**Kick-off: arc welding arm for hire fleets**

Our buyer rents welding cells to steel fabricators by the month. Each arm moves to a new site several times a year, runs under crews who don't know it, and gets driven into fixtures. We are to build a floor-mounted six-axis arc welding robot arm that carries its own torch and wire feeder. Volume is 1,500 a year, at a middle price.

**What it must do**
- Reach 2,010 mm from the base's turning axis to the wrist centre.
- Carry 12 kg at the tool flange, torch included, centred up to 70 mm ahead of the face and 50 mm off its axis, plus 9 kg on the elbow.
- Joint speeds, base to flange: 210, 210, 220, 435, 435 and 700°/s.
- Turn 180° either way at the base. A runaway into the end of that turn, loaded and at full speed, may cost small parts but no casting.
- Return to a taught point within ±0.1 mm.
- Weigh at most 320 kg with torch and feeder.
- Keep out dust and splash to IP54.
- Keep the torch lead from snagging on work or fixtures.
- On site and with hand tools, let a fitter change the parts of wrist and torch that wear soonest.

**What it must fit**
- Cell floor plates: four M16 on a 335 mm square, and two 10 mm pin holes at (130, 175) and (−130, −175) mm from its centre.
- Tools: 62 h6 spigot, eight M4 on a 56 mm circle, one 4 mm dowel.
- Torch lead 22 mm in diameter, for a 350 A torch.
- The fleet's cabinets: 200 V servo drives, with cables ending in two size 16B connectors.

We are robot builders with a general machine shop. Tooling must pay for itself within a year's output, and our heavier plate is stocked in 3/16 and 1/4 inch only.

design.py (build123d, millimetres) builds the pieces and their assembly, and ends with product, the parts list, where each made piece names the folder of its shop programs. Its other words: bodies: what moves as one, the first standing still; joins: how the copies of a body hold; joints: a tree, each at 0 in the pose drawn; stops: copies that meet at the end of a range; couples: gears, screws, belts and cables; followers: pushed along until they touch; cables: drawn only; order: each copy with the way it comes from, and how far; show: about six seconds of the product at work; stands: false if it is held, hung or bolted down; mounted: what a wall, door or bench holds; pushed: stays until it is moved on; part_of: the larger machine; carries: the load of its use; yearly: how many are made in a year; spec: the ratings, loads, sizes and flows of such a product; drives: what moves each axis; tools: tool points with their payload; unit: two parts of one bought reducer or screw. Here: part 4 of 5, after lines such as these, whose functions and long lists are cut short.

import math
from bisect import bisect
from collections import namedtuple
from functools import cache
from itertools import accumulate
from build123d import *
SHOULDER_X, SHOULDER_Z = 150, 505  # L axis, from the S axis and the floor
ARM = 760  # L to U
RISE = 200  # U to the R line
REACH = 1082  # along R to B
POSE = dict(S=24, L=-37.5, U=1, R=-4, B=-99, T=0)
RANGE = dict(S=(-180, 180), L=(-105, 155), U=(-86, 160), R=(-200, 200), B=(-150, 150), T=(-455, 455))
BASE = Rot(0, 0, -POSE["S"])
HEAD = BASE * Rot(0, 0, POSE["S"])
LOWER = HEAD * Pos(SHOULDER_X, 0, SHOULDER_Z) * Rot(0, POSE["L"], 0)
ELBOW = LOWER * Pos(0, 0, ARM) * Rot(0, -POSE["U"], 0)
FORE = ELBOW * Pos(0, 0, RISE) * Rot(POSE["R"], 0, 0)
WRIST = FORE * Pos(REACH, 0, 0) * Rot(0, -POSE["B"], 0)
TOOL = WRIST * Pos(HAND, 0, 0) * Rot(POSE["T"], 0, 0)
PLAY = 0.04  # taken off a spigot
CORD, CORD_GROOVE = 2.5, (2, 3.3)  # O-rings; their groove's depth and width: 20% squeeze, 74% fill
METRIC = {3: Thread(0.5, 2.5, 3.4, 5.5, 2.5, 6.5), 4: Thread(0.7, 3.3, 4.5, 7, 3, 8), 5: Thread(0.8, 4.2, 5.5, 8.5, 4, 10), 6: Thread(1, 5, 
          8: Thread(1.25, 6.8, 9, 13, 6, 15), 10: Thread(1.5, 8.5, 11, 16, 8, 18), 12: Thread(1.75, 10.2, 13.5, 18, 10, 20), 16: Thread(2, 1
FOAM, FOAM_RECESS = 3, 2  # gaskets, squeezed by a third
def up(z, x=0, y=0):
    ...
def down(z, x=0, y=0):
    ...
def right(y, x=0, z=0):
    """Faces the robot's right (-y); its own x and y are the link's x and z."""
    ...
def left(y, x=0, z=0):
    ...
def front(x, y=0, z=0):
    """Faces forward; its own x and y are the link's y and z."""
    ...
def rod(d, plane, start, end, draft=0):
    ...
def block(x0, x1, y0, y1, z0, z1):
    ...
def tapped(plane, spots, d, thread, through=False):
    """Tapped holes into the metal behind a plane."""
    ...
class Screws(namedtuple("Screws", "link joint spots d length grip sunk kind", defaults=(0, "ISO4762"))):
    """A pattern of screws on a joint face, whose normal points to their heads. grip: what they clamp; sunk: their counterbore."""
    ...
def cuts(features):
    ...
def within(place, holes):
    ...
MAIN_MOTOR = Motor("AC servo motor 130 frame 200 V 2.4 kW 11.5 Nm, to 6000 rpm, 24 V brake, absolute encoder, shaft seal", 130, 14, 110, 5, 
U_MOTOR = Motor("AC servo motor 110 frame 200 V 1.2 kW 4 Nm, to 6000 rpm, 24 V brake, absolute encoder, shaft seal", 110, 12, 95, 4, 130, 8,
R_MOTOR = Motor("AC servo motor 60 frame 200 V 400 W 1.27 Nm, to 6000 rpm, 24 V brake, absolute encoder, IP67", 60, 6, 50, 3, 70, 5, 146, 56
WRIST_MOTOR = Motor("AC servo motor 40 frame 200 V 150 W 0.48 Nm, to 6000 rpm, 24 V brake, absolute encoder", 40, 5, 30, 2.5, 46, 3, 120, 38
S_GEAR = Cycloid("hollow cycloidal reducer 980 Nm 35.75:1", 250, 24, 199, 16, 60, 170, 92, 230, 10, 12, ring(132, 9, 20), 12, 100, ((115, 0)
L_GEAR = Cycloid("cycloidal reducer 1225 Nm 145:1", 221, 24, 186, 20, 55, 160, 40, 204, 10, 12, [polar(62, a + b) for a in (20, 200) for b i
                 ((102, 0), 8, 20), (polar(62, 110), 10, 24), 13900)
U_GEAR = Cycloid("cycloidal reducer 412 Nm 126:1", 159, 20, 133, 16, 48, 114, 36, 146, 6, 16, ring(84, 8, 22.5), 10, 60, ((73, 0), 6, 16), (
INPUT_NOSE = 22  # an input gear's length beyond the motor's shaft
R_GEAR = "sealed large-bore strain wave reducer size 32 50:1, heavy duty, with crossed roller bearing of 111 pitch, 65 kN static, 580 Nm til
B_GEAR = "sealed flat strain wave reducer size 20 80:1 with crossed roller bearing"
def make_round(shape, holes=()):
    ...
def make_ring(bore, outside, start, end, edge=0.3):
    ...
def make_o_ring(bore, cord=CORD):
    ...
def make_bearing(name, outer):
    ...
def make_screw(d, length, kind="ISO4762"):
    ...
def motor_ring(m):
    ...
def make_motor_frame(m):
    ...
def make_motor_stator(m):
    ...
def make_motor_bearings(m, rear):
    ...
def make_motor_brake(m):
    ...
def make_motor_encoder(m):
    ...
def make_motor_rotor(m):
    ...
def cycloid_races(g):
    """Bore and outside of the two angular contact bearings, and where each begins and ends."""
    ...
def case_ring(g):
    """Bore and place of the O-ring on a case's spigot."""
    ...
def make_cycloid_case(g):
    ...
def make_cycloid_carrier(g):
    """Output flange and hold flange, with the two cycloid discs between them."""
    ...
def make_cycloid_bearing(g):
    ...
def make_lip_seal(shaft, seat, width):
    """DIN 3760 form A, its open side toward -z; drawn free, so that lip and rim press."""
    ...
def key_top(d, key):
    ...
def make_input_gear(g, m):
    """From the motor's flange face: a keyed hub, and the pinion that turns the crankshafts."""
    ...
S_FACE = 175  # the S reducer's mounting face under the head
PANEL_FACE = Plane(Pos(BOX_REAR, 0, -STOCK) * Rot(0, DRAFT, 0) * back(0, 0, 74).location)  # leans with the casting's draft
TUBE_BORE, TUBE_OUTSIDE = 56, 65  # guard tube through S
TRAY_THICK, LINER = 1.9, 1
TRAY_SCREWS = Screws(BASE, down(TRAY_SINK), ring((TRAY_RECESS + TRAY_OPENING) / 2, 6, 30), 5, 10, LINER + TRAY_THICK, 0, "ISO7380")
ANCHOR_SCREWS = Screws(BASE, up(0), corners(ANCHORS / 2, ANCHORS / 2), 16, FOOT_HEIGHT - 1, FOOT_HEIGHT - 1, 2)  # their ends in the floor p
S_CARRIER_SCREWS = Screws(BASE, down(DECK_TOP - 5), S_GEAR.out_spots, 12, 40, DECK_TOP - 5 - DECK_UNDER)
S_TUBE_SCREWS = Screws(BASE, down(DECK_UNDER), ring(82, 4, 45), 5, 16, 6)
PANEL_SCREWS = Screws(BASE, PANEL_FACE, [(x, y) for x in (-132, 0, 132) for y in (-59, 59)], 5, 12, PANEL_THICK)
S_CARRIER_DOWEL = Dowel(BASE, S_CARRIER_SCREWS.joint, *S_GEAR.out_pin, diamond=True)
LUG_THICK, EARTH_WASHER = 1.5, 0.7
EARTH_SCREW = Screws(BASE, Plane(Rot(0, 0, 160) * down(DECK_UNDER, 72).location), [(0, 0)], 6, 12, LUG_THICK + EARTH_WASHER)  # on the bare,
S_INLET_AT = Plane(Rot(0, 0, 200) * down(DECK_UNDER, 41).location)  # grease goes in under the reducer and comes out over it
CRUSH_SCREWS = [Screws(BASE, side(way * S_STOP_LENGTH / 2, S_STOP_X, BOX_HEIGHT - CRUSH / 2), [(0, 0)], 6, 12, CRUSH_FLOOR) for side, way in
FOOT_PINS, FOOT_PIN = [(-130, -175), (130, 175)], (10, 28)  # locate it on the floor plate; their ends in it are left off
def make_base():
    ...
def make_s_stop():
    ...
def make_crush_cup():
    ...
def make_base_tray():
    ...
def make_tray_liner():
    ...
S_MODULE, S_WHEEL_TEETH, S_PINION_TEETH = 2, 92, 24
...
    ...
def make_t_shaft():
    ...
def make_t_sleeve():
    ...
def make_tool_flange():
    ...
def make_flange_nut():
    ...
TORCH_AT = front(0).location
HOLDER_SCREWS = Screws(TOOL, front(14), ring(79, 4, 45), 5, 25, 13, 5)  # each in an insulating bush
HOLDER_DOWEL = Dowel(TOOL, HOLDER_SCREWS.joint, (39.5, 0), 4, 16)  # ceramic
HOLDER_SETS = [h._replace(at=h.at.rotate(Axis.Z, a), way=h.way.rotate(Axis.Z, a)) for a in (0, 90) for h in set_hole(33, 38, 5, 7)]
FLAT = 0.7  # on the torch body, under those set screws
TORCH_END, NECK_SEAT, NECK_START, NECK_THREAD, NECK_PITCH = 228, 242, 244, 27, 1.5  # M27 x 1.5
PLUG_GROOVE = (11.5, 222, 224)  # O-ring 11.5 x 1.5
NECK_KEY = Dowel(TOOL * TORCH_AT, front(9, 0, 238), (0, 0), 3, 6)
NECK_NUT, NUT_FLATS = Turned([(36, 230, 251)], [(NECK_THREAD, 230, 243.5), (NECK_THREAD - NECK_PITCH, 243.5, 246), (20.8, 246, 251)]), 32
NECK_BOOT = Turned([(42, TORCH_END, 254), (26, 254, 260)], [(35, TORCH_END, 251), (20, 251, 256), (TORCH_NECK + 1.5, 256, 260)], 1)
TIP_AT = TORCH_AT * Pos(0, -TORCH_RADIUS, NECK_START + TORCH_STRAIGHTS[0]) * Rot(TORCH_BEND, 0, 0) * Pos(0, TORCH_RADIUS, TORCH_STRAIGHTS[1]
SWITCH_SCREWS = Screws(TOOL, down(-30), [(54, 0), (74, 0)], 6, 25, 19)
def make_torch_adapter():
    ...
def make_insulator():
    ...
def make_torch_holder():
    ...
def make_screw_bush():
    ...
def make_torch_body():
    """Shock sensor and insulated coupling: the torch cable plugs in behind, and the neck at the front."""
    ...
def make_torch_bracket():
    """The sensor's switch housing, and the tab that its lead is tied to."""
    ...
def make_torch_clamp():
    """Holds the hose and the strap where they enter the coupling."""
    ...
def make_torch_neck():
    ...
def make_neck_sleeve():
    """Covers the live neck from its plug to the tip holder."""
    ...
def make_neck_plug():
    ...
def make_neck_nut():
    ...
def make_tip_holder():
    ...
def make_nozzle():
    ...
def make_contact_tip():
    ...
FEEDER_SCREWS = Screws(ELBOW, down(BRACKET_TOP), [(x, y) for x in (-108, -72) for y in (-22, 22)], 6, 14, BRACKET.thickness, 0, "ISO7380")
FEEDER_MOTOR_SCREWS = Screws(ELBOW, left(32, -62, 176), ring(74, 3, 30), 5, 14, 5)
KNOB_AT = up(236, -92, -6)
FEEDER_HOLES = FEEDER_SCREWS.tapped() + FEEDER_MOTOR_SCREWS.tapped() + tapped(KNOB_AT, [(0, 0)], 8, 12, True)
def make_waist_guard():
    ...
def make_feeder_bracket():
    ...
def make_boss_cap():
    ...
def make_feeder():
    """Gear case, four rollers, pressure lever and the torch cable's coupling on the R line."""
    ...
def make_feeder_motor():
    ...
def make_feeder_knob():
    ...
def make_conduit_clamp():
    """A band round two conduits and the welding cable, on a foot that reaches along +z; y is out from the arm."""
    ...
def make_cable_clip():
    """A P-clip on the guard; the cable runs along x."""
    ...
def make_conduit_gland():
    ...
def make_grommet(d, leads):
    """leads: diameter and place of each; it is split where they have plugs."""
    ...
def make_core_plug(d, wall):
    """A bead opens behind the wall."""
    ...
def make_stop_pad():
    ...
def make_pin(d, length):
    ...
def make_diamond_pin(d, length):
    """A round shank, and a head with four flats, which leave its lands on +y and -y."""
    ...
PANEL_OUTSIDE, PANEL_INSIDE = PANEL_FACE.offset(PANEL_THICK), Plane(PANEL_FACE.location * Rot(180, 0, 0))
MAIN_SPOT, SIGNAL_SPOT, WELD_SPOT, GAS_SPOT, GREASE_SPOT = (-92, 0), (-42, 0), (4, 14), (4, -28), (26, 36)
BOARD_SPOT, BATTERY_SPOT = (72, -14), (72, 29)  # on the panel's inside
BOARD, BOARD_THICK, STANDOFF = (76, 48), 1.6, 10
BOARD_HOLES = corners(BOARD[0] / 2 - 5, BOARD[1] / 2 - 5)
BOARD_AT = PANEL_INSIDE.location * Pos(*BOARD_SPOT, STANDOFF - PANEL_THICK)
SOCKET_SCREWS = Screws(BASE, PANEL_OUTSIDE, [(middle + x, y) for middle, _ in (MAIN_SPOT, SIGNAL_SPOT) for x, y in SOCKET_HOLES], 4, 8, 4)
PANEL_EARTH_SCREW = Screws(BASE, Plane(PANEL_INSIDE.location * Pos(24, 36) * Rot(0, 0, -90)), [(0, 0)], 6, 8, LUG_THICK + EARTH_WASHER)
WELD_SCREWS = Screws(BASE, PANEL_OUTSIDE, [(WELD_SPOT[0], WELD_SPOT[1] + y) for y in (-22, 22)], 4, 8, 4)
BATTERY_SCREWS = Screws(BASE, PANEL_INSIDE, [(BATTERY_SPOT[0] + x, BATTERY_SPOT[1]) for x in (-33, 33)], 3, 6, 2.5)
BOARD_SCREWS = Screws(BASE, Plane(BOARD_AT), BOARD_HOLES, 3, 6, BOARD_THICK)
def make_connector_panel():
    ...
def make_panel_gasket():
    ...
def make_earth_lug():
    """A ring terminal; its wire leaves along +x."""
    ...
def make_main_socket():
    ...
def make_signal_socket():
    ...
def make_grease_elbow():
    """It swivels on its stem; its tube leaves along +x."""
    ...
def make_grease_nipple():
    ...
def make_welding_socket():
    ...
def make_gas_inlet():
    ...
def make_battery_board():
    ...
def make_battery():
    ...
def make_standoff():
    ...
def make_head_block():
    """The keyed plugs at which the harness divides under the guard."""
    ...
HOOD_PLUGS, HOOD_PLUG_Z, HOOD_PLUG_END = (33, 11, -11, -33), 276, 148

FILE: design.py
def make_hood_block():
    """The keyed plugs of the B and T motors, which face the hatch; two cables feed it from below."""
    with BuildPart() as plugs:
        add([block(CASE_REAR - 5, CASE_REAR, -30, 19, 280, 298), block(178, CASE_REAR, -44, 44, HOOD_PLUG_Z - 10, HOOD_PLUG_Z + 10)])
        add([rod(18, front(0, y, HOOD_PLUG_Z), HOOD_PLUG_END, 180) for y in HOOD_PLUGS])
        add(cuts(HOOD_BLOCK_SCREWS.clear()), mode=Mode.SUBTRACT)
    return plugs.part


# ---------------------------------------------------------------- where the drives stand
FLIP = Rot(180, 0, 0)
S_MOTOR_AT, L_MOTOR_AT = HEAD * S_MOTOR_FACE.location * FLIP, HEAD * L_MOTOR_FACE.location * FLIP
U_MOTOR_AT = ELBOW * U_MOTOR_FACE.location * FLIP * Rot(0, 0, U_MOTOR_TURN)
B_MOTOR_AT, T_MOTOR_AT = FORE * B_PLATE_AT.location, FORE * T_PLATE_TURNED
S_GEAR_AT, L_GEAR_AT, U_GEAR_AT = down(S_FACE).location, right(L_FACE).location, right(U_FACE).location
SHOULDER_AT = HEAD * Pos(SHOULDER_X, 0, SHOULDER_Z)
L_INPUT_SCREW, U_INPUT_SCREW = (Screws(at, up(m.shaft[1]), [(0, 0)], 6, 35, INPUT_NOSE) for at, m in ((L_MOTOR_AT, MAIN_MOTOR), (U_MOTOR_AT, U_MOTOR)))

SCREWS = {
    "Anchor bolt": ANCHOR_SCREWS, "S carrier bolt": S_CARRIER_SCREWS, "S case bolt": S_CASE_SCREWS, "S wheel screw": S_WHEEL_SCREWS, "S motor screw": S_MOTOR_SCREWS, "Tube screw": S_TUBE_SCREWS,
    "Panel screw": PANEL_SCREWS, "Earth screw": EARTH_SCREW, "Socket screw": SOCKET_SCREWS, "Terminal screw": WELD_SCREWS, "Battery screw": BATTERY_SCREWS, "Board screw": BOARD_SCREWS,
    "L case bolt": L_CASE_SCREWS, "L motor screw": L_MOTOR_SCREWS, "L input screw": L_INPUT_SCREW, "L carrier bolt": L_CARRIER_SCREWS, "Guard screw": GUARD_SCREWS, "Head block screw": HEAD_BLOCK_SCREWS,
    "Lug screw": LUG_SCREWS, "Pad screw": PAD_SCREWS, "Tray screw": TRAY_SCREWS, "S outlet plug": S_OUTLET, "L inlet plug": L_PLUG, "U inlet plug": U_PLUG,
    "Waist screw": WAIST_SCREWS, "Clamp screw": CLAMP_SCREWS, "Cap screw": CAP_SCREWS, "U carrier bolt": U_CARRIER_SCREWS, "U case bolt": U_CASE_SCREWS, "U motor screw": U_MOTOR_SCREWS, "U input screw": U_INPUT_SCREW,
    "R case screw": R_CASE_SCREWS, "R pulley screw": R_PULLEY_SCREWS, "Roll tube screw": R_TUBE_SCREWS, "R plate screw": R_PLATE_SCREWS, "R motor screw": R_MOTOR_SCREWS, "Hood screw": HOOD_SCREWS,
    "Hood block screw": HOOD_BLOCK_SCREWS, "Bracket screw": BRACKET_SCREWS, "Feeder screw": FEEDER_SCREWS, "Forearm bolt": NECK_REAR_SCREWS, "Fork bolt": NECK_FRONT_SCREWS,
    "Right cover screw": B_COVER_SCREWS, "Left cover screw": T_COVER_SCREWS, "B plate screw": B_PLATE_SCREWS, "T plate screw": T_PLATE_SCREWS, "B motor screw": B_MOTOR_SCREWS, "T motor screw": T_MOTOR_SCREWS,
    "B case screw": B_CASE_SCREWS, "B output screw": B_OUTPUT_SCREWS, "Trunnion screw": TRUNNION_SCREWS, "Nose screw": NOSE_SCREWS, "Flange screw": TORCH_SCREWS, "Holder screw": HOLDER_SCREWS,
    "Switch screw": SWITCH_SCREWS, "Feeder motor screw": FEEDER_MOTOR_SCREWS, "Clip screw": CLIP_SCREWS, "Spare screw": SPARE_SCREW, "Panel earth screw": PANEL_EARTH_SCREW,
    "Waist front screw": WAIST_FRONT_SCREWS, "Hatch screw": HATCH_SCREWS, "Sleeve screw": SLEEVE_SCREWS, "T inlet plug": T_INLET, "T outlet plug": T_OUTLET, "Gland screw": GLAND_SCREWS,
    "Boss screw": BOSS_SCREW, "Wave screw": WAVE_SCREWS, "Carrier screw": CARRIER_SCREWS, "Presser screw": PRESSER_SCREWS}
DOWELS = {  # each with the piece that it is pressed into
    "S carrier dowel": ([S_CARRIER_DOWEL], "S reducer carrier"), "S case dowel": ([S_CASE_DOWEL], "Turning head"), "L case dowel": ([L_CASE_DOWEL], "Turning head"),
    "L carrier dowel": ([L_CARRIER_DOWEL], "L reducer carrier"), "U carrier dowel": ([U_CARRIER_DOWEL], "U reducer carrier"), "U case dowel": ([U_CASE_DOWEL], "Elbow housing"),
    "R case dowel": ([R_CASE_DOWEL], "R circular spline"), "Forearm dowel": ([NECK_REAR_DOWEL], "R flexspline"), "Fork dowel": ([NECK_FRONT_DOWEL], "Fork"),
    "B output dowel": ([B_OUTPUT_DOWEL], "Wrist housing"), "Nose dowel": ([NOSE_DOWEL], "Wrist housing"), "Holder dowel": ([HOLDER_DOWEL], "Torch adapter"), "Neck key": ([NECK_KEY], "Neck plug")}
EARTH_POINTS = [BASE * s.joint.location for s in (EARTH_SCREW, PANEL_EARTH_SCREW)]


def screws(name):
    s = SCREWS[name]
    return [place * make_screw(s.d, s.length, s.kind) for place in s.places()]


def dowels(name):
    return [pin.place() * (make_diamond_pin if pin.diamond else make_pin)(pin.d, pin.length) for pin in DOWELS[name][0]]


def set_screw(place, tip, z, d, length):
    """Its tip bears at that radius, on +x."""
    return place * front(tip + length, 0, z).location * make_screw(d, length, "ISO4026")


def cross_pin(place, across, z, d):
    return place * front(-(across // 1) / 2, 0, z).location * make_pin(d, across // 1)


if __name__ == "__main__":
    main_motors, wrist_motors = (S_MOTOR_AT, L_MOTOR_AT), (B_MOTOR_AT, T_MOTOR_AT)
    main, small = ([make(m) for make in (make_motor_frame, make_motor_stator, make_motor_brake, make_motor_encoder, make_motor_rotor)] + [make_motor_bearings(m, rear) for rear in (0, 1)] for m in (MAIN_MOTOR, WRIST_MOTOR))
    r_motor = ELBOW * R_MOTOR_AT
    s_gear, l_gear, u_gear = HEAD * S_GEAR_AT, SHOULDER_AT * L_GEAR_AT, ELBOW * U_GEAR_AT
    races = lambda at, g: [at * Pos(0, 0, start) * make_cycloid_bearing(g) for start, _ in cycloid_races(g)[2:]]
    seal = lambda at, g: at * Pos(0, 0, g.height - 15.5) * make_lip_seal(g.carrier, g.carrier + 14, 8)
    on_spigot = lambda at, g: at * Pos(0, 0, case_ring(g)[1]) * make_o_ring(case_ring(g)[0])
    in_face = lambda at, bore, z=0: at * Pos(0, 0, z - CORD_GROOVE[0] + CORD / 2) * make_o_ring(bore)
    small_pulley, wrist_plate_piece, clamp = make_small_pulley(), make_wrist_motor_plate(), make_conduit_clamp()
    t_input, t_shaft, b_shaft = WRIST * T_INPUT_AT, WRIST * T_SHAFT_AT, FORE * B_SHAFT_AT
    small_pulleys = [B_MOTOR_AT * Pos(0, 0, B_PLATE_AT.origin.Y - B_BELT_Y), FORE * right(B_BELT_Y - TOOTHED_WIDTH, REACH).location * FLIP,
                     T_MOTOR_AT * Pos(0, 0, T_BELT_Y + TOOTHED_WIDTH - T_PLATE_AT.origin.Y) * FLIP]
    t_pulley = t_input * Pos(0, 0, T_BELT_Y - T_OFFSET)
    pilot_bearing, input_bearings = FORE * B_PILOT_AT * Pos(0, 0, 7.5), [WRIST * TRUNNION_AT * Pos(0, 0, z) for z in (5, 15.5)]
    shaft_bearings = [t_shaft * Pos(0, 0, x) for x in (SLEEVE_ENDS[0], SLEEVE_ENDS[1] - 8)]
    s_bearing, fork_bearing, flange_bearing = HEAD * Pos(0, 0, CHAMBER_TOP), FORE * left(T_SIDE - 7, REACH).location, WRIST * front(RACE_REAR).location
    torch, tip, outside = TOOL * TORCH_AT, TOOL * TIP_AT, BASE * PANEL_OUTSIDE.location
    assembly = Compound(children=[
        BASE * make_base(),  # Base-1
        BASE * PANEL_FACE.location * make_connector_panel(),  # Connector panel-1
        BASE * PANEL_FACE.offset(-FOAM_RECESS - 0.5).location * make_panel_gasket(),  # Panel gasket-1
        BASE * TRAY_SCREWS.joint.offset(LINER).location * make_base_tray(),  # Base tray-1
        BASE * TRAY_SCREWS.joint.location * make_tray_liner(),  # Tray liner-1
        *[BASE * Pos(*at) * make_pin(*FOOT_PIN) for at in FOOT_PINS],  # Foot pin
        BASE * make_s_stop(),  # S stop-1
        *[BASE * s.joint.location * make_crush_cup() for s in CRUSH_SCREWS],  # Crush cup
        *[s.places()[0] * make_screw(s.d, s.length) for s in CRUSH_SCREWS],  # Cup screw
        *[at * make_ring(6.4, 11, 0, EARTH_WASHER, 0) for at in EARTH_POINTS],  # Earth washer
        *[at * Pos(0, 0, EARTH_WASHER) * make_earth_lug() for at in EARTH_POINTS],  # Earth lug
        outside * Pos(*MAIN_SPOT) * make_main_socket(),  # Main socket-1
        outside * Pos(*SIGNAL_SPOT) * make_signal_socket(),  # Signal socket-1
        outside * Pos(*GREASE_SPOT) * make_grease_nipple(),  # Grease nipple-1
        BASE * S_INLET_AT.location * make_grease_elbow(),  # Grease elbow-1
        outside * Pos(*WELD_SPOT) * make_welding_socket(),  # Welding socket-1
        outside * Pos(*GAS_SPOT) * make_gas_inlet(),  # Gas inlet-1
        BASE * BOARD_AT * make_battery_board(),  # Battery board-1
        *[BASE * BOARD_AT * Pos(x, y, -STANDOFF) * make_standoff() for x, y in BOARD_HOLES],  # Standoff
        BASE * PANEL_INSIDE.location * Pos(*BATTERY_SPOT) * make_battery(),  # Battery-1
        BASE * make_cable_tube(),  # Cable tube-1
        BASE * Pos(0, 0, sum(TUBE_GROOVE[1:]) / 2) * make_o_ring(TUBE_GROOVE[0], 2),  # Tube ring-1
        BASE * make_tube_bush(),  # Tube bush-1
        HEAD * make_tube_gland(),  # Tube gland-1
        BASE * S_GEAR_AT * make_cycloid_carrier(S_GEAR),  # S reducer carrier-1
        s_gear * make_cycloid_case(S_GEAR),  # S reducer case-1
        *races(s_gear, S_GEAR),  # S main bearing
        seal(s_gear, S_GEAR),  # S reducer seal-1
        on_spigot(s_gear, S_GEAR),  # S case ring-1
        in_face(BASE * S_GEAR_AT, S_GEAR.ring, S_GEAR.height),  # S carrier ring-1
        HEAD * make_s_centre_gear(),  # S centre gear-1
        HEAD * make_s_wheel(),  # S wheel-1
        s_bearing * make_bearing("6815", False),  # S bearing inner-1
        s_bearing * make_bearing("6815", True),  # S bearing outer-1
        HEAD * Pos(0, 0, CHAMBER_TOP + 11) * make_lip_seal(TUBE_OUTSIDE, 80, 8),  # Tube seal-1
        HEAD * S_PINION_AT * make_s_pinion(),  # S pinion-1
        set_screw(HEAD * S_PINION_AT, key_top(MAIN_MOTOR.shaft[0], MAIN_MOTOR.key), S_PINION_SET[0].at.Z, 6, 6),  # Pinion set screw-1
        HEAD * make_head(),  # Turning head-1
        HEAD * make_harness_guard(),  # Harness guard-1
        *[HEAD * at * make_cable_clip() for at in CLIP_PLACES],  # Cable clip
        HEAD * make_head_block(),  # Head plugs-1
        HEAD * PAD_SCREWS.joint.location * make_stop_pad(),  # Stop pad-1
        *[at * main[0] for at in main_motors],  # Main motor frame
        *[at * main[1] for at in main_motors],  # Main motor stator
        *[at * main[2] for at in main_motors],  # Main motor brake
        *[at * main[3] for at in main_motors],  # Main motor encoder
        *[at * main[4] for at in (S_MOTOR_AT * Rot(0, 0, -180 / S_PINION_TEETH), L_MOTOR_AT)],  # Main motor rotor
        *[at * main[5] for at in main_motors],  # Main motor front bearing
        *[at * main[6] for at in main_motors],  # Main motor rear bearing
        *[in_face(at, motor_ring(MAIN_MOTOR)) for at in main_motors],  # Main motor ring
        L_MOTOR_AT * make_input_gear(L_GEAR, MAIN_MOTOR),  # L input gear-1
        l_gear * make_cycloid_case(L_GEAR),  # L reducer case-1
        *races(l_gear, L_GEAR),  # L main bearing
        seal(l_gear, L_GEAR),  # L reducer seal-1
        on_spigot(l_gear, L_GEAR),  # L case ring-1
        in_face(LOWER * L_GEAR_AT, L_GEAR.ring, L_GEAR.height),  # L carrier ring-1
        LOWER * L_GEAR_AT * make_cycloid_carrier(L_GEAR),  # L reducer carrier-1
        LOWER * make_lower_arm(),  # Lower arm-1
        *[LOWER * at.offset(1).location * make_buffer() for at in POSTS],  # Buffer
        *[LOWER * left(ARM_INNER, x, z).location * make_core_plug(ARM_WINDOW, ARM_WALL) for x, z in ARM_WINDOWS],  # Arm plug
        *[LOWER * right(y + 0.5, x, z).location * make_screw(8, 8, "ISO4026") for x, z, y in ARM_PORTS],  # Outlet plug
        LOWER * WAIST_SCREWS.joint.location * make_waist_guard(),  # Waist guard-1
        LOWER * CAP_SCREWS.joint.location * make_boss_cap(),  # Boss cap-1
        *[LOWER * Pos(CLAMP_X, WAIST_FACE, z) * turn * clamp for z, turn in zip(CLAMP_Z, (Rot(0, 0, 180), FLIP))],  # Conduit clamp
        LOWER * Pos(0, 0, ARM) * U_GEAR_AT * make_cycloid_carrier(U_GEAR),  # U reducer carrier-1
        u_gear * make_cycloid_case(U_GEAR),  # U reducer case-1
        *races(u_gear, U_GEAR),  # U main bearing
        seal(u_gear, U_GEAR),  # U reducer seal-1
        on_spigot(u_gear, U_GEAR),  # U case ring-1
        in_face(LOWER * Pos(0, 0, ARM) * U_GEAR_AT, U_GEAR.ring, U_GEAR.height),  # U carrier ring-1
        in_face(U_MOTOR_AT, motor_ring(U_MOTOR)),  # U motor ring-1
        U_MOTOR_AT * make_input_gear(U_GEAR, U_MOTOR),  # U input gear-1
        U_MOTOR_AT * make_motor_frame(U_MOTOR),  # U motor frame-1
        U_MOTOR_AT * make_motor_stator(U_MOTOR),  # U motor stator-1
        U_MOTOR_AT * make_motor_brake(U_MOTOR),  # U motor brake-1
        U_MOTOR_AT * make_motor_encoder(U_MOTOR),  # U motor encoder-1
        U_MOTOR_AT * make_motor_rotor(U_MOTOR),  # U motor rotor-1
        U_MOTOR_AT * make_motor_bearings(U_MOTOR, False),  # U motor front bearing-1
        U_MOTOR_AT * make_motor_bearings(U_MOTOR, True),  # U motor rear bearing-1
        ELBOW * make_elbow(),  # Elbow housing-1
        *[ELBOW * at.offset(1.5).location * make_screw(8, 8, "ISO4026") for at in CASE_PLUGS],  # Case plug
        ELBOW * make_hood(),  # Hood-1
        ELBOW * HATCH_SCREWS.joint.location * make_hood_hatch(),  # Hood hatch-1
        ELBOW * STRUT_WINDOW_AT.location * make_core_plug(STRUT_WINDOW, STRUT_WALL),  # Strut plug-1
        ELBOW * SPOUT_AT.location * make_conduit_gland(),  # Conduit gland-1
        ELBOW * HOOD_HOLES[0][1].location * make_grommet(HOOD_HOLES[0][0], [(GUIDE, (0, 0))]),  # Torch grommet-1
        ELBOW * HOOD_HOLES[1][1].location * make_grommet(HOOD_HOLES[1][0], HOOD_LEADS.values()),  # Lead grommet-1
        ELBOW * make_hood_block(),  # Hood plugs-1
        ELBOW * FEEDER_PAD.location * make_feeder_bracket(),  # Feeder bracket-1
        ELBOW * make_feeder(),  # Wire feeder-1
        ELBOW * FEEDER_MOTOR_SCREWS.joint.location * make_feeder_motor(),  # Feeder motor-1
        ELBOW * KNOB_AT.location * make_feeder_knob(),  # Feeder knob-1
        ELBOW * R_GEAR_AT * make_r_fixed_ring(),  # R circular spline-1
        FORE * front(R_WALL[1]).location * make_r_output_ring(),  # R flexspline-1
        ELBOW * R_GEAR_AT * make_r_wave_generator(),  # R wave generator-1
        ELBOW * R_PULLEY_AT * make_r_pulley(),  # R pulley-1
        ELBOW * R_MOTOR_PULLEY_AT * make_r_motor_pulley(),  # R motor pulley-1
        set_screw(ELBOW * R_MOTOR_PULLEY_AT, key_top(R_MOTOR.shaft[0], R_MOTOR.key), R_MOTOR_PULLEY_SET[0].at.Z, 4, 5),  # R set screw-1
        ELBOW * front(R_BELT_X, 0, RISE).location * make_belt(R_PULLEY_TEETH, R_MOTOR_TEETH, R_MOTOR_SPOT),  # R belt-1
        ELBOW * R_TUBE_AT * make_roll_tube(),  # Roll tube-1
        ELBOW * R_TUBE_AT * Pos(0, 0, sum(R_TUBE_GROOVE[1:]) / 2) * make_o_ring(R_TUBE_GROOVE[0]),  # Roll tube ring-1
        ELBOW * front(GUIDE_REAR, 0, RISE).location * make_guide_tube(),  # Guide tube-1
        *[ELBOW * front(x, 0, RISE).location * make_lead_ring() for x in LEAD_RINGS],  # Lead ring
        ELBOW * R_PLATE_AT.offset(-FOAM_RECESS - 0.5).location * make_r_plate_gasket(),  # R plate gasket-1
        ELBOW * R_PLATE_AT.location * make_r_motor_plate(),  # R motor plate-1
        r_motor * make_motor_frame(R_MOTOR),  # R motor frame-1
        r_motor * make_motor_stator(R_MOTOR),  # R motor stator-1
        r_motor * make_motor_brake(R_MOTOR),  # R motor brake-1
        r_motor * make_motor_encoder(R_MOTOR),  # R motor encoder-1
        r_motor * make_motor_rotor(R_MOTOR),  # R motor rotor-1
        r_motor * make_motor_bearings(R_MOTOR, False),  # R motor front bearing-1
        r_motor * make_motor_bearings(R_MOTOR, True),  # R motor rear bearing-1
        FORE * make_forearm(),  # Forearm-1
        FORE * make_fork(),  # Fork-1
        FORE * GUIDE_SEAT.plane.location * make_guide_bush(),  # Guide bush-1
        FORE * make_right_cover(),  # Right cover-1
        FORE * make_left_cover(),  # Left cover-1
        *[FORE * right(y + GASKET / 2).location * make_cover_gasket() for y in (B_SIDE - GASKET_FITTED / 2, T_SIDE + GASKET_FITTED / 2)],  # Cover gasket
        *[FORE * front(NECK_FRONT, *at).location * make_wire_seal() for at in WIRE_HOLES],  # Wire seal
        *[at * wrist_plate_piece for at in wrist_motors],  # Wrist motor plate
        *[at * small[0] for at in wrist_motors],  # Wrist motor frame
        *[at * small[1] for at in wrist_motors],  # Wrist motor stator
        *[at * small[2] for at in wrist_motors],  # Wrist motor brake
        *[at * small[3] for at in wrist_motors],  # Wrist motor encoder
        *[at * small[4] for at in wrist_motors],  # Wrist motor rotor
        *[at * small[5] for at in wrist_motors],  # Wrist motor front bearing
        *[at * small[6] for at in wrist_motors],  # Wrist motor rear bearing
        *[at * small_pulley for at in small_pulleys],  # Small pulley
        t_pulley * make_t_pulley(),  # T pulley-1
        *[set_screw(at, key_top(WRIST_MOTOR.shaft[0], SMALL_KEY), TOOTHED_WIDTH / 2, 3, 4) for at in small_pulleys],  # Pulley set screw
        set_screw(t_pulley, key_top(T_PULLEY_SEAT, SMALL_KEY), T_SET_Z, 4, 5),  # T set screw-1
        *[at * key_place(shaft).location * make_key() for at, shaft in ((b_shaft, B_SHAFT), (t_input, T_INPUT))],  # Shaft key
        FORE * right(B_BELT_Y, REACH).location * make_belt(SMALL_TEETH, SMALL_TEETH, (B_MOTOR_X - REACH, WRIST_MOTOR_Z)),  # B belt-1

        FORE * left(T_BELT_Y, REACH).location * make_belt(T_PULLEY_TEETH, SMALL_TEETH, (T_MOTOR_X - REACH, -WRIST_MOTOR_Z)),  # T belt-1
        b_shaft * make_b_input_shaft(),  # B input shaft-1
        FORE * B_PILOT_AT * make_b_pilot(),  # B pilot-1
        FORE * Pos(REACH, 0, 0) * B_GEAR_AT * make_b_fixed_ring(),  # B circular spline-1
        FORE * Pos(REACH, 0, 0) * B_GEAR_AT * make_b_wave_generator(),  # B wave generator-1
        WRIST * B_GEAR_AT * make_b_output_ring(),  # B flexspline-1
        b_shaft * make_bearing("686", False),  # B tip bearing inner-1
        b_shaft * make_bearing("686", True),  # B tip bearing outer-1
        pilot_bearing * make_bearing("688", False),  # Input bearing inner-1
        pilot_bearing * make_bearing("688", True),  # Input bearing outer-1
        *[at * make_bearing("6000", False) for at in input_bearings],  # T input bearing inner
        *[at * make_bearing("6000", True) for at in input_bearings],  # T input bearing outer
        fork_bearing * make_bearing("6810", False),  # Fork bearing inner-1
        fork_bearing * make_bearing("6810", True),  # Fork bearing outer-1
        WRIST * make_wrist_housing(),  # Wrist housing-1
        WRIST * make_wrist_nose(),  # Wrist nose-1
        WRIST * TRUNNION_AT * make_trunnion(),  # Trunnion-1
        WRIST * WRIST_T_SEAT.plane.location * make_trunnion_shim(),  # Trunnion shim-1
        t_input * make_t_input_shaft(),  # T input shaft-1
        t_input * make_bevel_gear(*BEVEL_TEETH, 6, [(T_INPUT_PIN[0], 20.5)], T_INPUT_PIN),  # Bevel pinion-1
        cross_pin(t_input, *T_INPUT_PIN),  # Pinion pin-1
        t_shaft * make_t_shaft(),  # T shaft-1
        t_shaft * make_bevel_gear(*BEVEL_TEETH[::-1], 10, [(T_SHAFT_PIN[0], 17), (14, SLEEVE_ENDS[0])], T_SHAFT_PIN),  # Bevel wheel-1
        cross_pin(t_shaft, *T_SHAFT_PIN),  # Wheel pin-1
        WRIST * T_SLEEVE_AT.location * make_t_sleeve(),  # T sleeve-1
        *[WRIST * SLEEVE_SCREWS.joint.location * Pos(*at) * make_ring(4.05, 8, 0, SLEEVE_SHIM, 0) for at in SLEEVE_SCREWS.spots],  # Sleeve shim
        *[at * make_bearing("6000", False) for at in shaft_bearings],  # T shaft bearing inner
        *[at * make_bearing("6000", True) for at in shaft_bearings],  # T shaft bearing outer
        TOOL * FLANGE_AT * make_tool_flange(),  # Tool flange-1
        flange_bearing * make_bearing("RA7008", False),  # Flange bearing inner-1
        flange_bearing * make_bearing("RA7008", True),  # Flange bearing outer-1
        TOOL * FLANGE_AT * make_flange_nut(),  # Flange nut-1
        WRIST * front(0).location * make_bearing_carrier(),  # Bearing carrier-1
        WRIST * front(RACE_FRONT).location * make_presser_ring(),  # Presser ring-1
        WRIST * front(NOSE_FRONT - FLANGE_SEAL[2]).location * make_lip_seal(*FLANGE_SEAL),  # Flange seal-1
        WRIST * front(T_TEETH_X[0]).location * make_lip_seal(*BORE_SEAL),  # Bore seal-1
        WRIST * front(0).location * make_seal_track(),  # Seal track-1
        torch * Pos(*DOWEL_SPOT, -6) * make_pin(4, 10),  # Flange dowel-1
        torch * make_torch_adapter(),  # Torch adapter-1
        torch * make_insulator(),  # Insulator-1
        torch * make_torch_holder(),  # Torch holder-1
        *[torch * Pos(*at) * make_screw_bush() for at in HOLDER_SCREWS.spots],  # Screw bush
        *[set_screw(torch * Rot(0, 0, a), 27 - FLAT, HOLDER_SETS[0].at.Z, 5, 6) for a in (0, 90)],  # Holder set screw
        torch * make_torch_body(),  # Torch body-1
        torch * make_torch_bracket(),  # Sensor switch-1
        torch * make_torch_clamp(),  # Hose clamp-1
        torch * Pos(0, 0, NECK_START) * make_torch_neck(),  # Torch neck-1
        torch * Pos(0, 0, NECK_START) * make_neck_sleeve(),  # Neck sleeve-1
        torch * make_neck_plug(),  # Neck plug-1
        torch * Pos(0, 0, sum(PLUG_GROOVE[1:]) / 2) * make_o_ring(PLUG_GROOVE[0], 1.5),  # Neck ring-1
        torch * make_neck_nut(),  # Neck nut-1
        torch * make_round(NECK_BOOT),  # Neck boot-1
        tip * make_tip_holder(),  # Tip holder-1
        tip * make_contact_tip(),  # Contact tip-1
        tip * make_nozzle(),  # Nozzle-1
        *screws("Anchor bolt"),  # Anchor bolt
        *screws("S carrier bolt"),  # S carrier bolt
        *screws("S case bolt"),  # S case bolt
        *screws("S wheel screw"),  # S wheel screw
        *screws("S motor screw"),  # S motor screw
        *screws("Tube screw"),  # Tube screw
        *screws("Panel screw"),  # Panel screw
        *screws("Earth screw"),  # Earth screw
        *screws("Socket screw"),  # Socket screw
        *screws("Terminal screw"),  # Terminal screw
        *screws("Battery screw"),  # Battery screw
        *screws("Board screw"),  # Board screw
        *screws("L case bolt"),  # L case bolt
        *screws("L motor screw"),  # L motor screw
        *screws("L input screw"),  # L input screw
        *screws("L carrier bolt"),  # L carrier bolt
        *screws("Guard screw"),  # Guard screw
        *screws("Head block screw"),  # Head block screw
        *screws("Lug screw"),  # Lug screw
        *screws("Pad screw"),  # Pad screw
        *screws("Tray screw"),  # Tray screw
        *screws("S outlet plug"),  # S outlet plug
        *screws("L inlet plug"),  # L inlet plug
        *screws("U inlet plug"),  # U inlet plug
        *screws("Waist screw"),  # Waist screw
        *screws("Clamp screw"),  # Clamp screw
        *screws("Cap screw"),  # Cap screw
        *screws("U carrier bolt"),  # U carrier bolt
        *screws("U case bolt"),  # U case bolt
        *screws("U motor screw"),  # U motor screw
        *screws("U input screw"),  # U input screw
        *screws("R case screw"),  # R case screw
        *screws("R pulley screw"),  # R pulley screw
        *screws("Roll tube screw"),  # Roll tube screw
        *screws("R plate screw"),  # R plate screw
        *screws("R motor screw"),  # R motor screw
        *screws("Hood screw"),  # Hood screw
        *screws("Hood block screw"),  # Hood block screw
        *screws("Bracket screw"),  # Bracket screw
        *screws("Feeder screw"),  # Feeder screw
        *screws("Forearm bolt"),  # Forearm bolt
        *screws("Fork bolt"),  # Fork bolt
        *screws("Right cover screw"),  # Right cover screw
        *screws("Left cover screw"),  # Left cover screw
        *screws("B plate screw"),  # B plate screw
        *screws("T plate screw"),  # T plate screw
        *screws("B motor screw"),  # B motor screw
        *screws("T motor screw"),  # T motor screw
        *screws("B case screw"),  # B case screw
        *screws("B output screw"),  # B output screw
        *screws("Trunnion screw"),  # Trunnion screw
        *screws("Nose screw"),  # Nose screw
        *screws("Flange screw"),  # Flange screw
        *screws("Holder screw"),  # Holder screw
        *screws("Switch screw"),  # Switch screw
        *screws("Feeder motor screw"),  # Feeder motor screw
        *screws("Clip screw"),  # Clip screw
        *screws("Spare screw"),  # Spare screw
        *screws("Panel earth screw"),  # Panel earth screw
        *screws("Waist front screw"),  # Waist front screw
        *screws("Hatch screw"),  # Hatch screw
        *screws("Sleeve screw"),  # Sleeve screw
        *screws("T inlet plug"),  # T inlet plug
        *screws("T outlet plug"),  # T outlet plug
        *screws("Gland screw"),  # Gland screw
        *screws("Boss screw"),  # Boss screw
        *screws("Wave screw"),  # Wave screw
        *screws("Carrier screw"),  # Carrier screw
        *screws("Presser screw"),  # Presser screw
        *dowels("S carrier dowel"),  # S carrier dowel
        *dowels("S case dowel"),  # S case dowel
        *dowels("L case dowel"),  # L case dowel
        *dowels("L carrier dowel"),  # L carrier dowel
        *dowels("U carrier dowel"),  # U carrier dowel
        *dowels("U case dowel"),  # U case dowel
        *dowels("R case dowel"),  # R case dowel
        *dowels("Forearm dowel"),  # Forearm dowel
        *dowels("Fork dowel"),  # Fork dowel
        *dowels("B output dowel"),  # B output dowel
        *dowels("Nose dowel"),  # Nose dowel
        *dowels("Holder dowel"),  # Holder dowel
        *dowels("Neck key"),  # Neck key
    ])

# ---------------------------------------------------------------- the product
BLUE = "#0f62b4 paint"


def spot(frame, x=0, y=0, z=0):
    return [round(v, 3) for v in (frame * Pos(x, y, z)).position]


def way(frame, x, y, z):
    return [round(v, 6) for v in ((frame * Pos(x, y, z)).position - frame.position).normalized()]


def made(material, finish, *names):
    return {n: {"folder": n.lower().replace(" ", "_"), "material": material, "finish": finish} for n in names}


def bought(name, grams, finish="steel", material="steel", holes=(), **more):
    threads = [{"male": False, "d": h.tap, "pitch": METRIC[h.tap].pitch, "from": list(h.at), "to": list(h.at + h.way * h.thread)} for h in holes]
    return {"bought": name, "grams": round(grams, 1), "finish": finish, "material": material, **({"threads": threads} if threads else {}), **more}


MOTOR_PARTS = {"frame": (0.3, "black paint", "aluminium"), "stator": (0.34, "copper", "steel"), "brake": (0.12, "zinc steel", "steel"), "encoder": (0.02, "green plastic", "plastic"),
               "front bearing": (0.01, "steel", "steel"), "rear bearing": (0.01, "steel", "steel"), "rotor": (0.2, "steel", "steel")}


def motor_pieces(label, m):
    centre = tapped(up(m.shaft[1]), [(0, 0)], 6, 16) if m.geared else ()
    return {f"{label} motor {part}": bought(m.name, m.grams * share, *look, centre if part == "rotor" else ()) for part, (share, *look) in MOTOR_PARTS.items()}


def cycloid_pieces(axis, g):
    return {f"{axis} reducer case": bought(g.name, 0.35 * g.grams, "blackened steel"), f"{axis} main bearing": bought(g.name, 0.04 * g.grams),
            f"{axis} reducer carrier": bought(g.name, 0.56 * g.grams, holes=tapped(up(g.height), g.out_spots, g.out_screw, 2 * g.out_screw)),
            f"{axis} reducer seal": bought(g.name, 0.005 * g.grams, "black rubber", "rubber NBR")}


def bearing_pieces(label, name, grams=0):
    return {f"{label} {side}": bought(name, grams * share) if grams else {"bought": name} for side, share in (("inner", 0.35), ("outer", 0.65))}


CYCLOIDS = {"S": S_GEAR, "L": L_GEAR, "U": U_GEAR}
PAINTED = ("L carrier bolt", "Pad screw", "Waist screw", "Cap screw", "Guard screw", "Hood screw", "Forearm bolt", "Fork bolt", "Right cover screw", "Left cover screw", "L inlet plug", "U inlet plug",
           "Waist front screw", "Hatch screw", "T inlet plug", "T outlet plug", "S outlet plug", "Boss screw")
pieces = {
    **made("cast iron", BLUE, "Base"),
    **made("ductile iron", BLUE, "Turning head", "Lower arm"),
    **made("aluminium A356", BLUE, "Harness guard", "Elbow housing", "Hood", "Forearm", "Fork", "Right cover", "Left cover", "Wrist housing"),
    **made("aluminium 6061-T6", BLUE, "Wrist nose"),
    **made("steel DC01", BLUE, "Waist guard", "Boss cap", "Hood hatch", "Base tray"),
    **made("steel DC01", "steel", "Trunnion shim"),
    **made("mild steel S235", BLUE, "Feeder bracket", "Connector panel"),
    **made("mild steel S235", "zinc steel", "R motor plate", "Wrist motor plate"),
    **made("alloy steel 42CrMo4", "steel", "S wheel", "S pinion", "T shaft", "Tool flange", "Seal track"),
    **made("alloy steel 42CrMo4", "blackened steel", "S stop"),
    **made("steel C45", "blackened steel", "Cable tube", "B input shaft", "T input shaft", "Trunnion", "T sleeve", "Bearing carrier", "Flange nut"),
    **made("mild steel S235", "blackened steel", "Presser ring"),
    **made("aluminium 6061-T6", "aluminium", "R pulley", "R motor pulley", "Small pulley", "T pulley", "Roll tube", "B pilot", "Torch adapter", "Torch holder", "Crush cup"),
    **made("phenolic laminate", "black plastic", "Insulator"),
    **made("rubber NBR", "black rubber", "Cover gasket", "Lead ring"),
    **made("foam", "black rubber", "Panel gasket", "R plate gasket"),
    **made("PP", "white plastic", "Tray liner"),
    **made("acetal (POM)", "black plastic", "Guide tube"),
    **made("copper", "copper", "Torch neck"),
    **made("brass C360", "brass", "Tip holder", "Neck plug", "Neck nut"),
    **made("FR4", "green", "Battery board"),
    **motor_pieces("Main", MAIN_MOTOR), **motor_pieces("U", U_MOTOR), **motor_pieces("R", R_MOTOR), **motor_pieces("Wrist", WRIST_MOTOR),
    **{name: piece for axis, g in CYCLOIDS.items() for name, piece in cycloid_pieces(axis, g).items()},
    "S centre gear": bought(S_GEAR.name, 2300, holes=S_WHEEL_SCREWS.tapped(16)),
    "L input gear": bought(L_GEAR.name, 260), "U input gear": bought(U_GEAR.name, 200),
    "R circular spline": bought(R_GEAR, 1300, holes=within(R_GEAR_AT, R_CASE_SCREWS.tapped())),
    "R flexspline": bought(R_GEAR, 1500, holes=within(front(R_WALL[1]).location, NECK_REAR_SCREWS.tapped())),
    "R wave generator": bought(R_GEAR, 800, holes=within(R_GEAR_AT, R_PULLEY_SCREWS.tapped())),
    "B circular spline": bought(B_GEAR, 260, holes=within(Pos(REACH, 0, 0) * B_GEAR_AT, B_CASE_SCREWS.tapped())),
    "B flexspline": bought(B_GEAR, 240), "B wave generator": bought(B_GEAR, 90, holes=wave_threads()),
    **bearing_pieces("S bearing", "ball bearing 6815 75x95x10", 150), **bearing_pieces("Fork bearing", "sealed ball bearing 6810 2RS 50x65x7", 52),
    **bearing_pieces("Flange bearing", "crossed roller bearing RA7008 70x86x8", 100),
    **bearing_pieces("B tip bearing", "BEARING 686"), **bearing_pieces("T shaft bearing", "BEARING 6000"),
    **bearing_pieces("Input bearing", "sealed ball bearing 688 2RS 8x16x5", 4),  # keeps the B reducer's grease from the belt
    **bearing_pieces("T input bearing", "sealed ball bearing 6000 2RS 10x26x8", 19),
    "Tube seal": bought("shaft seal DIN 3760 A 65x80x8", 18, "black rubber", "rubber NBR"), "Flange seal": bought("shaft seal DIN 3760 A 65x80x7", 17, "black rubber", "rubber FKM"),
    "Bore seal": bought("slim shaft seal 55x63x5", 5, "black rubber", "rubber NBR"), "Guide bush": bought("plastic plain bearing 32x40x20", 10, "grey plastic", "PA6"),
    **{name: {"bought": f"ORING {bore:g}x{cord:g}"} for name, bore, cord in [
        *((f"{axis} case ring", case_ring(g)[0], CORD) for axis, g in CYCLOIDS.items()), *((f"{axis} carrier ring", g.ring, CORD) for axis, g in CYCLOIDS.items()),
        ("Main motor ring", motor_ring(MAIN_MOTOR), CORD), ("U motor ring", motor_ring(U_MOTOR), CORD), ("Tube ring", TUBE_GROOVE[0], 2), ("Roll tube ring", R_TUBE_GROOVE[0], CORD),
        ("Neck ring", PLUG_GROOVE[0], 1.5)]},
    "Tube gland": bought("split sealing insert 74 with a flange, for six cables", 55, "black rubber", "rubber NBR"), "Wire seal": bought("split sealing insert 14 for two 5 mm leads", 2, "black rubber", "rubber NBR"),
    "Earth lug": bought("ring terminal M6 for 4 mm2", 3, "zinc steel", "copper"), "Screw bush": bought("insulating shoulder bush M5", 0.3, "black plastic", "PPS-GF40"),
    "Earth washer": bought("serrated lock washer DIN 6798 A 6.4", 0.4, "zinc steel", "spring steel"), "Sleeve shim": bought("shim ring DIN 988 4x8x0.5", 0.15),
    "Tube bush": bought("cable protection bush for a 56 bore", 8, "black plastic", "PA6"), "Buffer": bought("polyurethane buffer sleeve 42x29x24, 90 Shore A", 21, "black rubber", "TPU"),
    "Neck boot": bought("insulating boot for a torch neck's nut", 22, "black rubber", "silicone"),
    **{name: {**bought(what, 14, "brass", "brass"), "threads": [{"male": True, "d": d, "pitch": METRIC[d].pitch, "from": [0, 0, 0], "to": [0, 0, -6]}]}
       for name, what, d in (("Grease elbow", "swivel elbow M6 for a 6 mm grease line", 6), ("Grease nipple", "bulkhead grease nipple M8 for a 6 mm grease line", 8))},
    "Neck sleeve": bought("silicone glass fibre sleeve 16", 8, "#2a2b33 plastic", "silicone"),
    "Shaft key": bought(f"parallel key DIN 6885 AB {SMALL_KEY}x{SMALL_KEY}x{KEY_LENGTH}", 0.5), "Cup screw": {"bought": f"ISO4762 M{CRUSH_SCREWS[0].d}x{CRUSH_SCREWS[0].length}"},
    **{f"{axis} belt": bought(f"toothed belt HTD {length}-5M-9", length * 0.04, "black rubber", "rubber CR") for axis, length in (("R", R_BELT), ("B", B_BELT), ("T", T_BELT))},
    **{name: bought(f"hardened and lapped bevel gear module 1, {teeth} teeth, of a matched pair", grams) for name, teeth, grams in zip(("Bevel pinion", "Bevel wheel"), BEVEL_TEETH, (8, 22))},
    "Pinion pin": {"bought": "ISO2338 2x12"}, "Wheel pin": {"bought": "ISO2338 3x16"}, "Flange dowel": {"bought": "ISO2338 4x10"}, "Standoff": {"bought": f"STANDOFF M3x{STANDOFF}"},
    "Foot pin": {"bought": "ISO2338 {}x{}".format(*FOOT_PIN)},
    **{name: {"bought": f"ISO2338 {pins[0].d}x{pins[0].length}"} for name, (pins, _) in DOWELS.items() if not pins[0].diamond},
    **{name: bought(f"diamond locating pin, hardened and ground, shank {pin.d} m6, head {pin.d - PLAY:g}, {pin.length} long", 0.005 * pin.d ** 2 * pin.length)
       for name, ((pin,), _) in DOWELS.items() if pin.diamond},
    "Holder dowel": bought("insulating dowel pin of zirconia 4x16", 1.2, "white plastic", "ceramic"),
    "Pinion set screw": {"bought": "ISO4026 M6x6"}, **dict.fromkeys(("R set screw", "T set screw"), {"bought": "ISO4026 M4x5"}), "Pulley set screw": {"bought": "ISO4026 M3x4"},
    "Holder set screw": {"bought": "ISO4026 M5x6"}, **dict.fromkeys(("Outlet plug", "Case plug"), {"bought": "ISO4026 M8x8", "finish": BLUE}),
    "Main socket": bought("heavy duty connector 16B, 500 V, 6 contacts of 50 A, 20 of 16 A and earth, back shell with cable grips", 520, "grey paint", "aluminium"),
    "Signal socket": bought("heavy duty connector 16B, screened, 250 V, 72 contacts of 10 A, back shell with cable grip", 440, "grey paint", "aluminium"),
    "Welding socket": bought("insulated welding cable socket 35-50, 400 A", 140, "black plastic", "brass"),
    "Gas inlet": {**bought("bulkhead gas coupling M12x1", 45, "brass", "brass"), "threads": [{"male": True, "d": 12, "pitch": 1, "from": [0, 0, 0], "to": [0, 0, -8]}]},
    "Battery": bought("lithium encoder battery 3.6 V 2.4 Ah in its holder", 30, "black plastic", "plastic"),
    "Head plugs": bought("modular plug frame with 9 keyed plugs, 500 V 25 A, and a gas coupling, IP65", 420, "grey plastic", "plastic"),
    "Hood plugs": bought("plug frame with 4 keyed M17 plugs, 500 V 9 A, IP65", 160, "grey plastic", "plastic"),
    "Conduit clamp": bought("stainless band clamp with foot", 40, "stainless steel", "stainless steel 304"),
    "Cable clip": bought("P-clip 20 with rubber lining", 12, "zinc steel"), "Conduit gland": bought("split rubber gland for two 25 mm conduits", 30, "black rubber", "rubber EPDM"),
    "Arm plug": bought("rubber blanking plug 64", 28, BLUE, "rubber EPDM"), "Strut plug": bought("rubber blanking plug 36", 9, BLUE, "rubber EPDM"),
    "Torch grommet": bought("rubber grommet 38, bore 32", 5, "black rubber", "rubber EPDM"), "Lead grommet": bought("split sealing insert 42 for four leads", 14, "black rubber", "rubber EPDM"),
    "Stop pad": bought("polyurethane stop pad on a steel plate", 70, BLUE, "steel"),
    **{name: bought("four-roll wire feeder 24 V 100 W with gas valve, on an insulating base", *rest) for name, rest in {
        "Wire feeder": (2100, "aluminium", "aluminium", FEEDER_HOLES), "Feeder motor": (1100, "black paint"), "Feeder knob": (30, "black plastic", "plastic")}.items()},
    **{name: bought("MIG torch body 350 A with shock sensor", *rest) for name, rest in {
        "Torch body": (1150, "#2a2b33 paint", "aluminium", within(TORCH_AT, SWITCH_SCREWS.tapped())), "Sensor switch": (75, "aluminium", "aluminium"), "Hose clamp": (95, "aluminium", "aluminium")}.items()},
    "Nozzle": bought("insulated MIG gas nozzle, bore 16", 90, "#3a3f55 paint", "copper"),
    "Contact tip": {**bought("contact tip M6 for 1.2 mm wire", 16, "copper", "copper"), "threads": [{"male": True, "d": 6, "pitch": 1, "from": [0, 0, 46], "to": [0, 0, 39]}]},
    **{name: {"bought": f"{s.kind} M{s.d}x{s.length}", **({"finish": BLUE} if name in PAINTED else {"finish": "blackened steel"} if name != "Lug screw" else {})} for name, s in SCREWS.items()},
}
pieces["Anchor bolt"] = bought("socket head anchor screw M16, class 12.9", 80, "blackened steel", hosted=True)  # into the cell's floor plate
pieces["Anchor bolt"]["threads"] = [{"male": True, "d": 16, "pitch": METRIC[16].pitch, "from": [0, 0, 0], "to": [0, 0, -ANCHOR_SCREWS.length]}]
pieces["Torch body"]["threads"].append({"male": True, "d": NECK_THREAD, "pitch": NECK_PITCH, "from": [0, 0, NECK_SEAT], "to": [0, 0, TORCH_END]})
pieces["Feeder knob"]["threads"] = [{"male": True, "d": 8, "pitch": 1.25, "from": [0, 0, 0], "to": [0, 0, -10]}]
pieces["Neck nut"]["threads"] = [{"male": False, "d": NECK_THREAD, "pitch": NECK_PITCH, "from": [0, 0, NECK_NUT.inside[0][1]], "to": [0, 0, NECK_NUT.inside[0][2]]}]
for name, male, ends in (("Tool flange", True, (THREAD_END, NUT_RELIEF[2])), ("Flange nut", False, FLANGE_NUT.inside[0][1:])):
    pieces[name]["threads"] = [{"male": male, "d": NUT_THREAD, "pitch": NUT_PITCH, "from": [0, 0, ends[0]], "to": [0, 0, ends[1]]}]
SEVERAL = {"Standoff": len(BOARD_HOLES), "Arm plug": len(ARM_WINDOWS), "Outlet plug": len(ARM_PORTS), "Cover gasket": 2, "Wire seal": 2, "Screw bush": 4, "Conduit clamp": 2,
           "Holder set screw": 2, "T shaft bearing inner": 2, "T shaft bearing outer": 2, **{f"{axis} main bearing": 2 for axis in "SLU"},
           "T input bearing inner": 2, "T input bearing outer": 2, "Earth lug": 2, "Earth washer": 2, "Cable clip": len(CLIPS), "Buffer": len(POSTS), "Sleeve shim": 2,
           "Crush cup": 2, "Cup screw": 2, "Lead ring": 2, "Foot pin": len(FOOT_PINS), "Case plug": len(CASE_PLUGS),
           **{name: len(s.spots) for name, s in SCREWS.items()}, **{name: len(pins) for name, (pins, _) in DOWELS.items()}}


def copies(*names):
    """All copies of the pieces named; a name with a number is that one copy."""
    return [c for n in names for c in ([n] if n[-1].isdigit() else [f"{n}-{k + 1}" for k in range(SEVERAL.get(n, 1))])]


def stator(label, copy=1):
    return [f"{label} motor {part}-{copy}" for part in MOTOR_PARTS if part != "rotor"]


def motor(label, copy=1):
    return [f"{label} motor {part}-{copy}" for part in MOTOR_PARTS]


def case(axis):
    return copies(f"{axis} reducer case", f"{axis} main bearing", f"{axis} reducer seal")


def bearing(label, copy=1):
    return [f"{label} inner-{copy}", f"{label} outer-{copy}"]


bodies = {
    "base": copies("Base", "S reducer carrier", "S carrier ring"),
    "S stop": copies("S stop", "Crush cup", "Cup screw"),
    "head": copies("Turning head", "Harness guard", "Head plugs", "Stop pad", "S bearing outer", "Tube seal", *case("S"), *case("L"), *stator("Main"), *stator("Main", 2), "S case bolt", "S motor screw",
                   "L case bolt", "L motor screw", "Guard screw", "Head block screw", "Lug screw", "Pad screw", "S outlet plug", "L inlet plug", "Cable clip", "Clip screw",
                   "S case ring", "L case ring", "Main motor ring-1", "Main motor ring-2", "Tube gland", "Gland screw", "Spare screw", "S case dowel", "L case dowel"),
    "S input": copies("S centre gear", "S wheel", "S wheel screw", "S bearing inner"),
    "S rotor": copies("Main motor rotor-1", "S pinion", "Pinion set screw"),
    "L rotor": copies("Main motor rotor-2", "L input gear", "L input screw"),
    "lower arm": copies("Lower arm", "L reducer carrier", "U reducer carrier", "Waist guard", "Boss cap", "Conduit clamp", "L carrier bolt", "U carrier bolt", "Waist screw", "Clamp screw", "Cap screw", "Arm plug", "Outlet plug",
                        "L carrier ring", "U carrier ring", "Buffer", "Waist front screw", "L carrier dowel", "U carrier dowel", "Boss screw"),
    "elbow": copies("Elbow housing", "Hood", "Hood plugs", "Feeder bracket", "Wire feeder", "Feeder motor", "Feeder knob", "R circular spline", "R belt", "Roll tube", "R motor plate", *case("U"), *stator("U"),
                    *stator("R"), "U case bolt", "U motor screw", "U inlet plug", "R case screw", "Roll tube screw", "R plate screw", "R motor screw", "Hood screw", "Hood block screw", "Bracket screw", "Feeder screw",
                    "Feeder motor screw", "Conduit gland", "Strut plug", "Torch grommet", "Lead grommet", "U case ring", "U motor ring", "Hood hatch", "Hatch screw", "U case dowel", "R case dowel",
                    "Roll tube ring", "R plate gasket", "Guide tube", "Lead ring", "Case plug"),
    "U rotor": copies("U motor rotor", "U input gear", "U input screw"),
    "R input": copies("R wave generator", "R pulley", "R pulley screw"),
    "R rotor": copies("R motor rotor", "R motor pulley", "R set screw"),
    "forearm": copies("Forearm", "Fork", "R flexspline", "Right cover", "Left cover", "Wrist motor plate-1", "Wrist motor plate-2", *stator("Wrist"), *stator("Wrist", 2), "B belt", "T belt", "B pilot",
                      "B circular spline", "Input bearing outer", "Fork bearing outer", "Forearm bolt", "Fork bolt", "Right cover screw", "Left cover screw", "B plate screw", "T plate screw", "B motor screw",
                      "T motor screw", "B case screw", "Cover gasket", "Wire seal", "Forearm dowel", "Fork dowel", "Guide bush"),
    "B input": copies("B input shaft", "B wave generator", "B tip bearing inner", "Input bearing inner", "Small pulley-2", "Pulley set screw-2", "Shaft key-1", "Wave screw"),
    "B rotor": copies("Wrist motor rotor-1", "Small pulley-1", "Pulley set screw-1"),
    "T rotor": copies("Wrist motor rotor-2", "Small pulley-3", "Pulley set screw-3"),
    "wrist": copies("Wrist housing", "Wrist nose", "Trunnion", "Trunnion shim", "T sleeve", "Sleeve shim", "Sleeve screw", "B flexspline", "B tip bearing outer", "T input bearing outer", "Fork bearing inner",
                    "T shaft bearing outer", "Flange bearing outer", "Flange seal", "B output screw", "Trunnion screw", "Nose screw", "B output dowel", "Nose dowel", "T inlet plug", "T outlet plug",
                    "Bearing carrier", "Presser ring", "Carrier screw", "Presser screw", "Seal track"),
    "T input": copies("T input shaft", "Bevel pinion", "Pinion pin", "T pulley", "T set screw", "T input bearing inner", "Shaft key-2"),
    "T shaft": copies("T shaft", "Bevel wheel", "Wheel pin", "T shaft bearing inner"),
    "tool": copies("Tool flange", "Flange bearing inner", "Flange nut", "Flange dowel", "Torch adapter", "Insulator", "Torch holder", "Holder set screw", "Torch body", "Sensor switch", "Hose clamp", "Torch neck",
                   "Neck nut", "Tip holder", "Contact tip", "Nozzle", "Flange screw", "Holder screw", "Switch screw", "Bore seal", "Screw bush", "Neck sleeve", "Holder dowel", "Neck plug",
                   "Neck ring", "Neck key", "Neck boot"),
}


def hinge(name, on, moves, frame, axis=(0, 0, 1)):
    limits = {"range": [end - POSE[name] for end in RANGE[name]]} if name in RANGE else {}
    return {"name": name, "type": "hinge", "on": on, "moves": moves, "at": spot(frame), "axis": way(frame, *axis), **limits}


def put(frame, direction, travel, *names):
    """The first of them comes from that side, and each next one after it."""
    return [{"put": n if isinstance(n, list) else [n] if n[0] == "@" else copies(n), "from": way(frame, *direction), "travel": travel} for n in names]


def drive_in(*names):
    return [step for n in names for s in [SCREWS[n]] for step in put(s.link * s.joint.location, (0, 0, 1), s.length + s.sunk + 10, n)]


def press_in(*names):
    return [step for n in names for pin in DOWELS[n][0][:1] for step in put(pin.link * pin.joint.location, (0, 0, 1), pin.length, n)]


def stretch_on(name):
    return [{"put": copies(name), "in_place": "opened"}]


def beside_neck(name, along):
    """Three bolts on each side of the forearm, brought in from that side."""
    moves = lambda side: [[round(length * v, 4) for v in way(FORE, *direction)] for direction, length in (((along, 0, 0), 50), ((0, side, 0), 200))]
    return [{"put": copies(name)[k:k + 3], "path": moves(along * side)} for k, side in ((0, 1), (3, -1))]


def group(name, first, *steps):
    return [{"group": name, "steps": [{"put": first if isinstance(first, list) else [first] if first[0] == "@" else copies(first)}, *(s for part in steps for s in part)]}]


X, Y, Z, _X, _Y, _Z = (1, 0, 0), (0, 1, 0), (0, 0, 1), (-1, 0, 0), (0, -1, 0), (0, 0, -1)
R_DRIVE_AT, T_INPUT_FRAME, T_SHAFT_FRAME = ELBOW * R_MOTOR_AT, WRIST * T_INPUT_AT, WRIST * T_SHAFT_AT
PANEL_AT = BASE * PANEL_FACE.location
# The harness is drawn in behind the panel and laid in the base before the tray goes on. It is plugged at the head, with both conduits, before the guard goes on.
# At the elbow its plugs are passed in by the spout of the loose hood, and those of the U motor and the feeder out by the lead hole; the split gland and insert close round them last.
# The wrist's leads are drawn through the lead rings before the guide tube goes in, and coiled round it before the forearm goes on.
# A belt is slipped over its pulleys before the motor's plate is drawn back and screwed tight: "threaded"
# A setting sleeve holds each diamond pin with its lands along the bolt circle while it is pressed in, wet with retaining compound, so that one at the loose end of its fit can't turn.
order = [
    {"put": ["Base-1"]}, *put(BASE, _Z, 40, "Foot pin"),
    *group("stop", "S stop", put(BASE, Y, 110, "Crush cup-1", "Cup screw-1"), put(BASE, _Y, 110, "Crush cup-2", "Cup screw-2")), *put(BASE, Z, 50, "@stop"),
    # The carrier's dowel is pressed in before the wheel covers its back. The bearing is pressed onto the centre gear, on an anvil in the carrier's bore; its outer ring slips into the head in retaining compound.
    *group("S reducer", copies(*case("S"), "S reducer carrier", "S centre gear"), press_in("S carrier dowel"), put(HEAD, Z, 50, "S wheel"), drive_in("S wheel screw"),
           put(HEAD, Z, 20, bearing("S bearing")), stretch_on("S case ring"), put(HEAD, _Z, 10, "S carrier ring")),
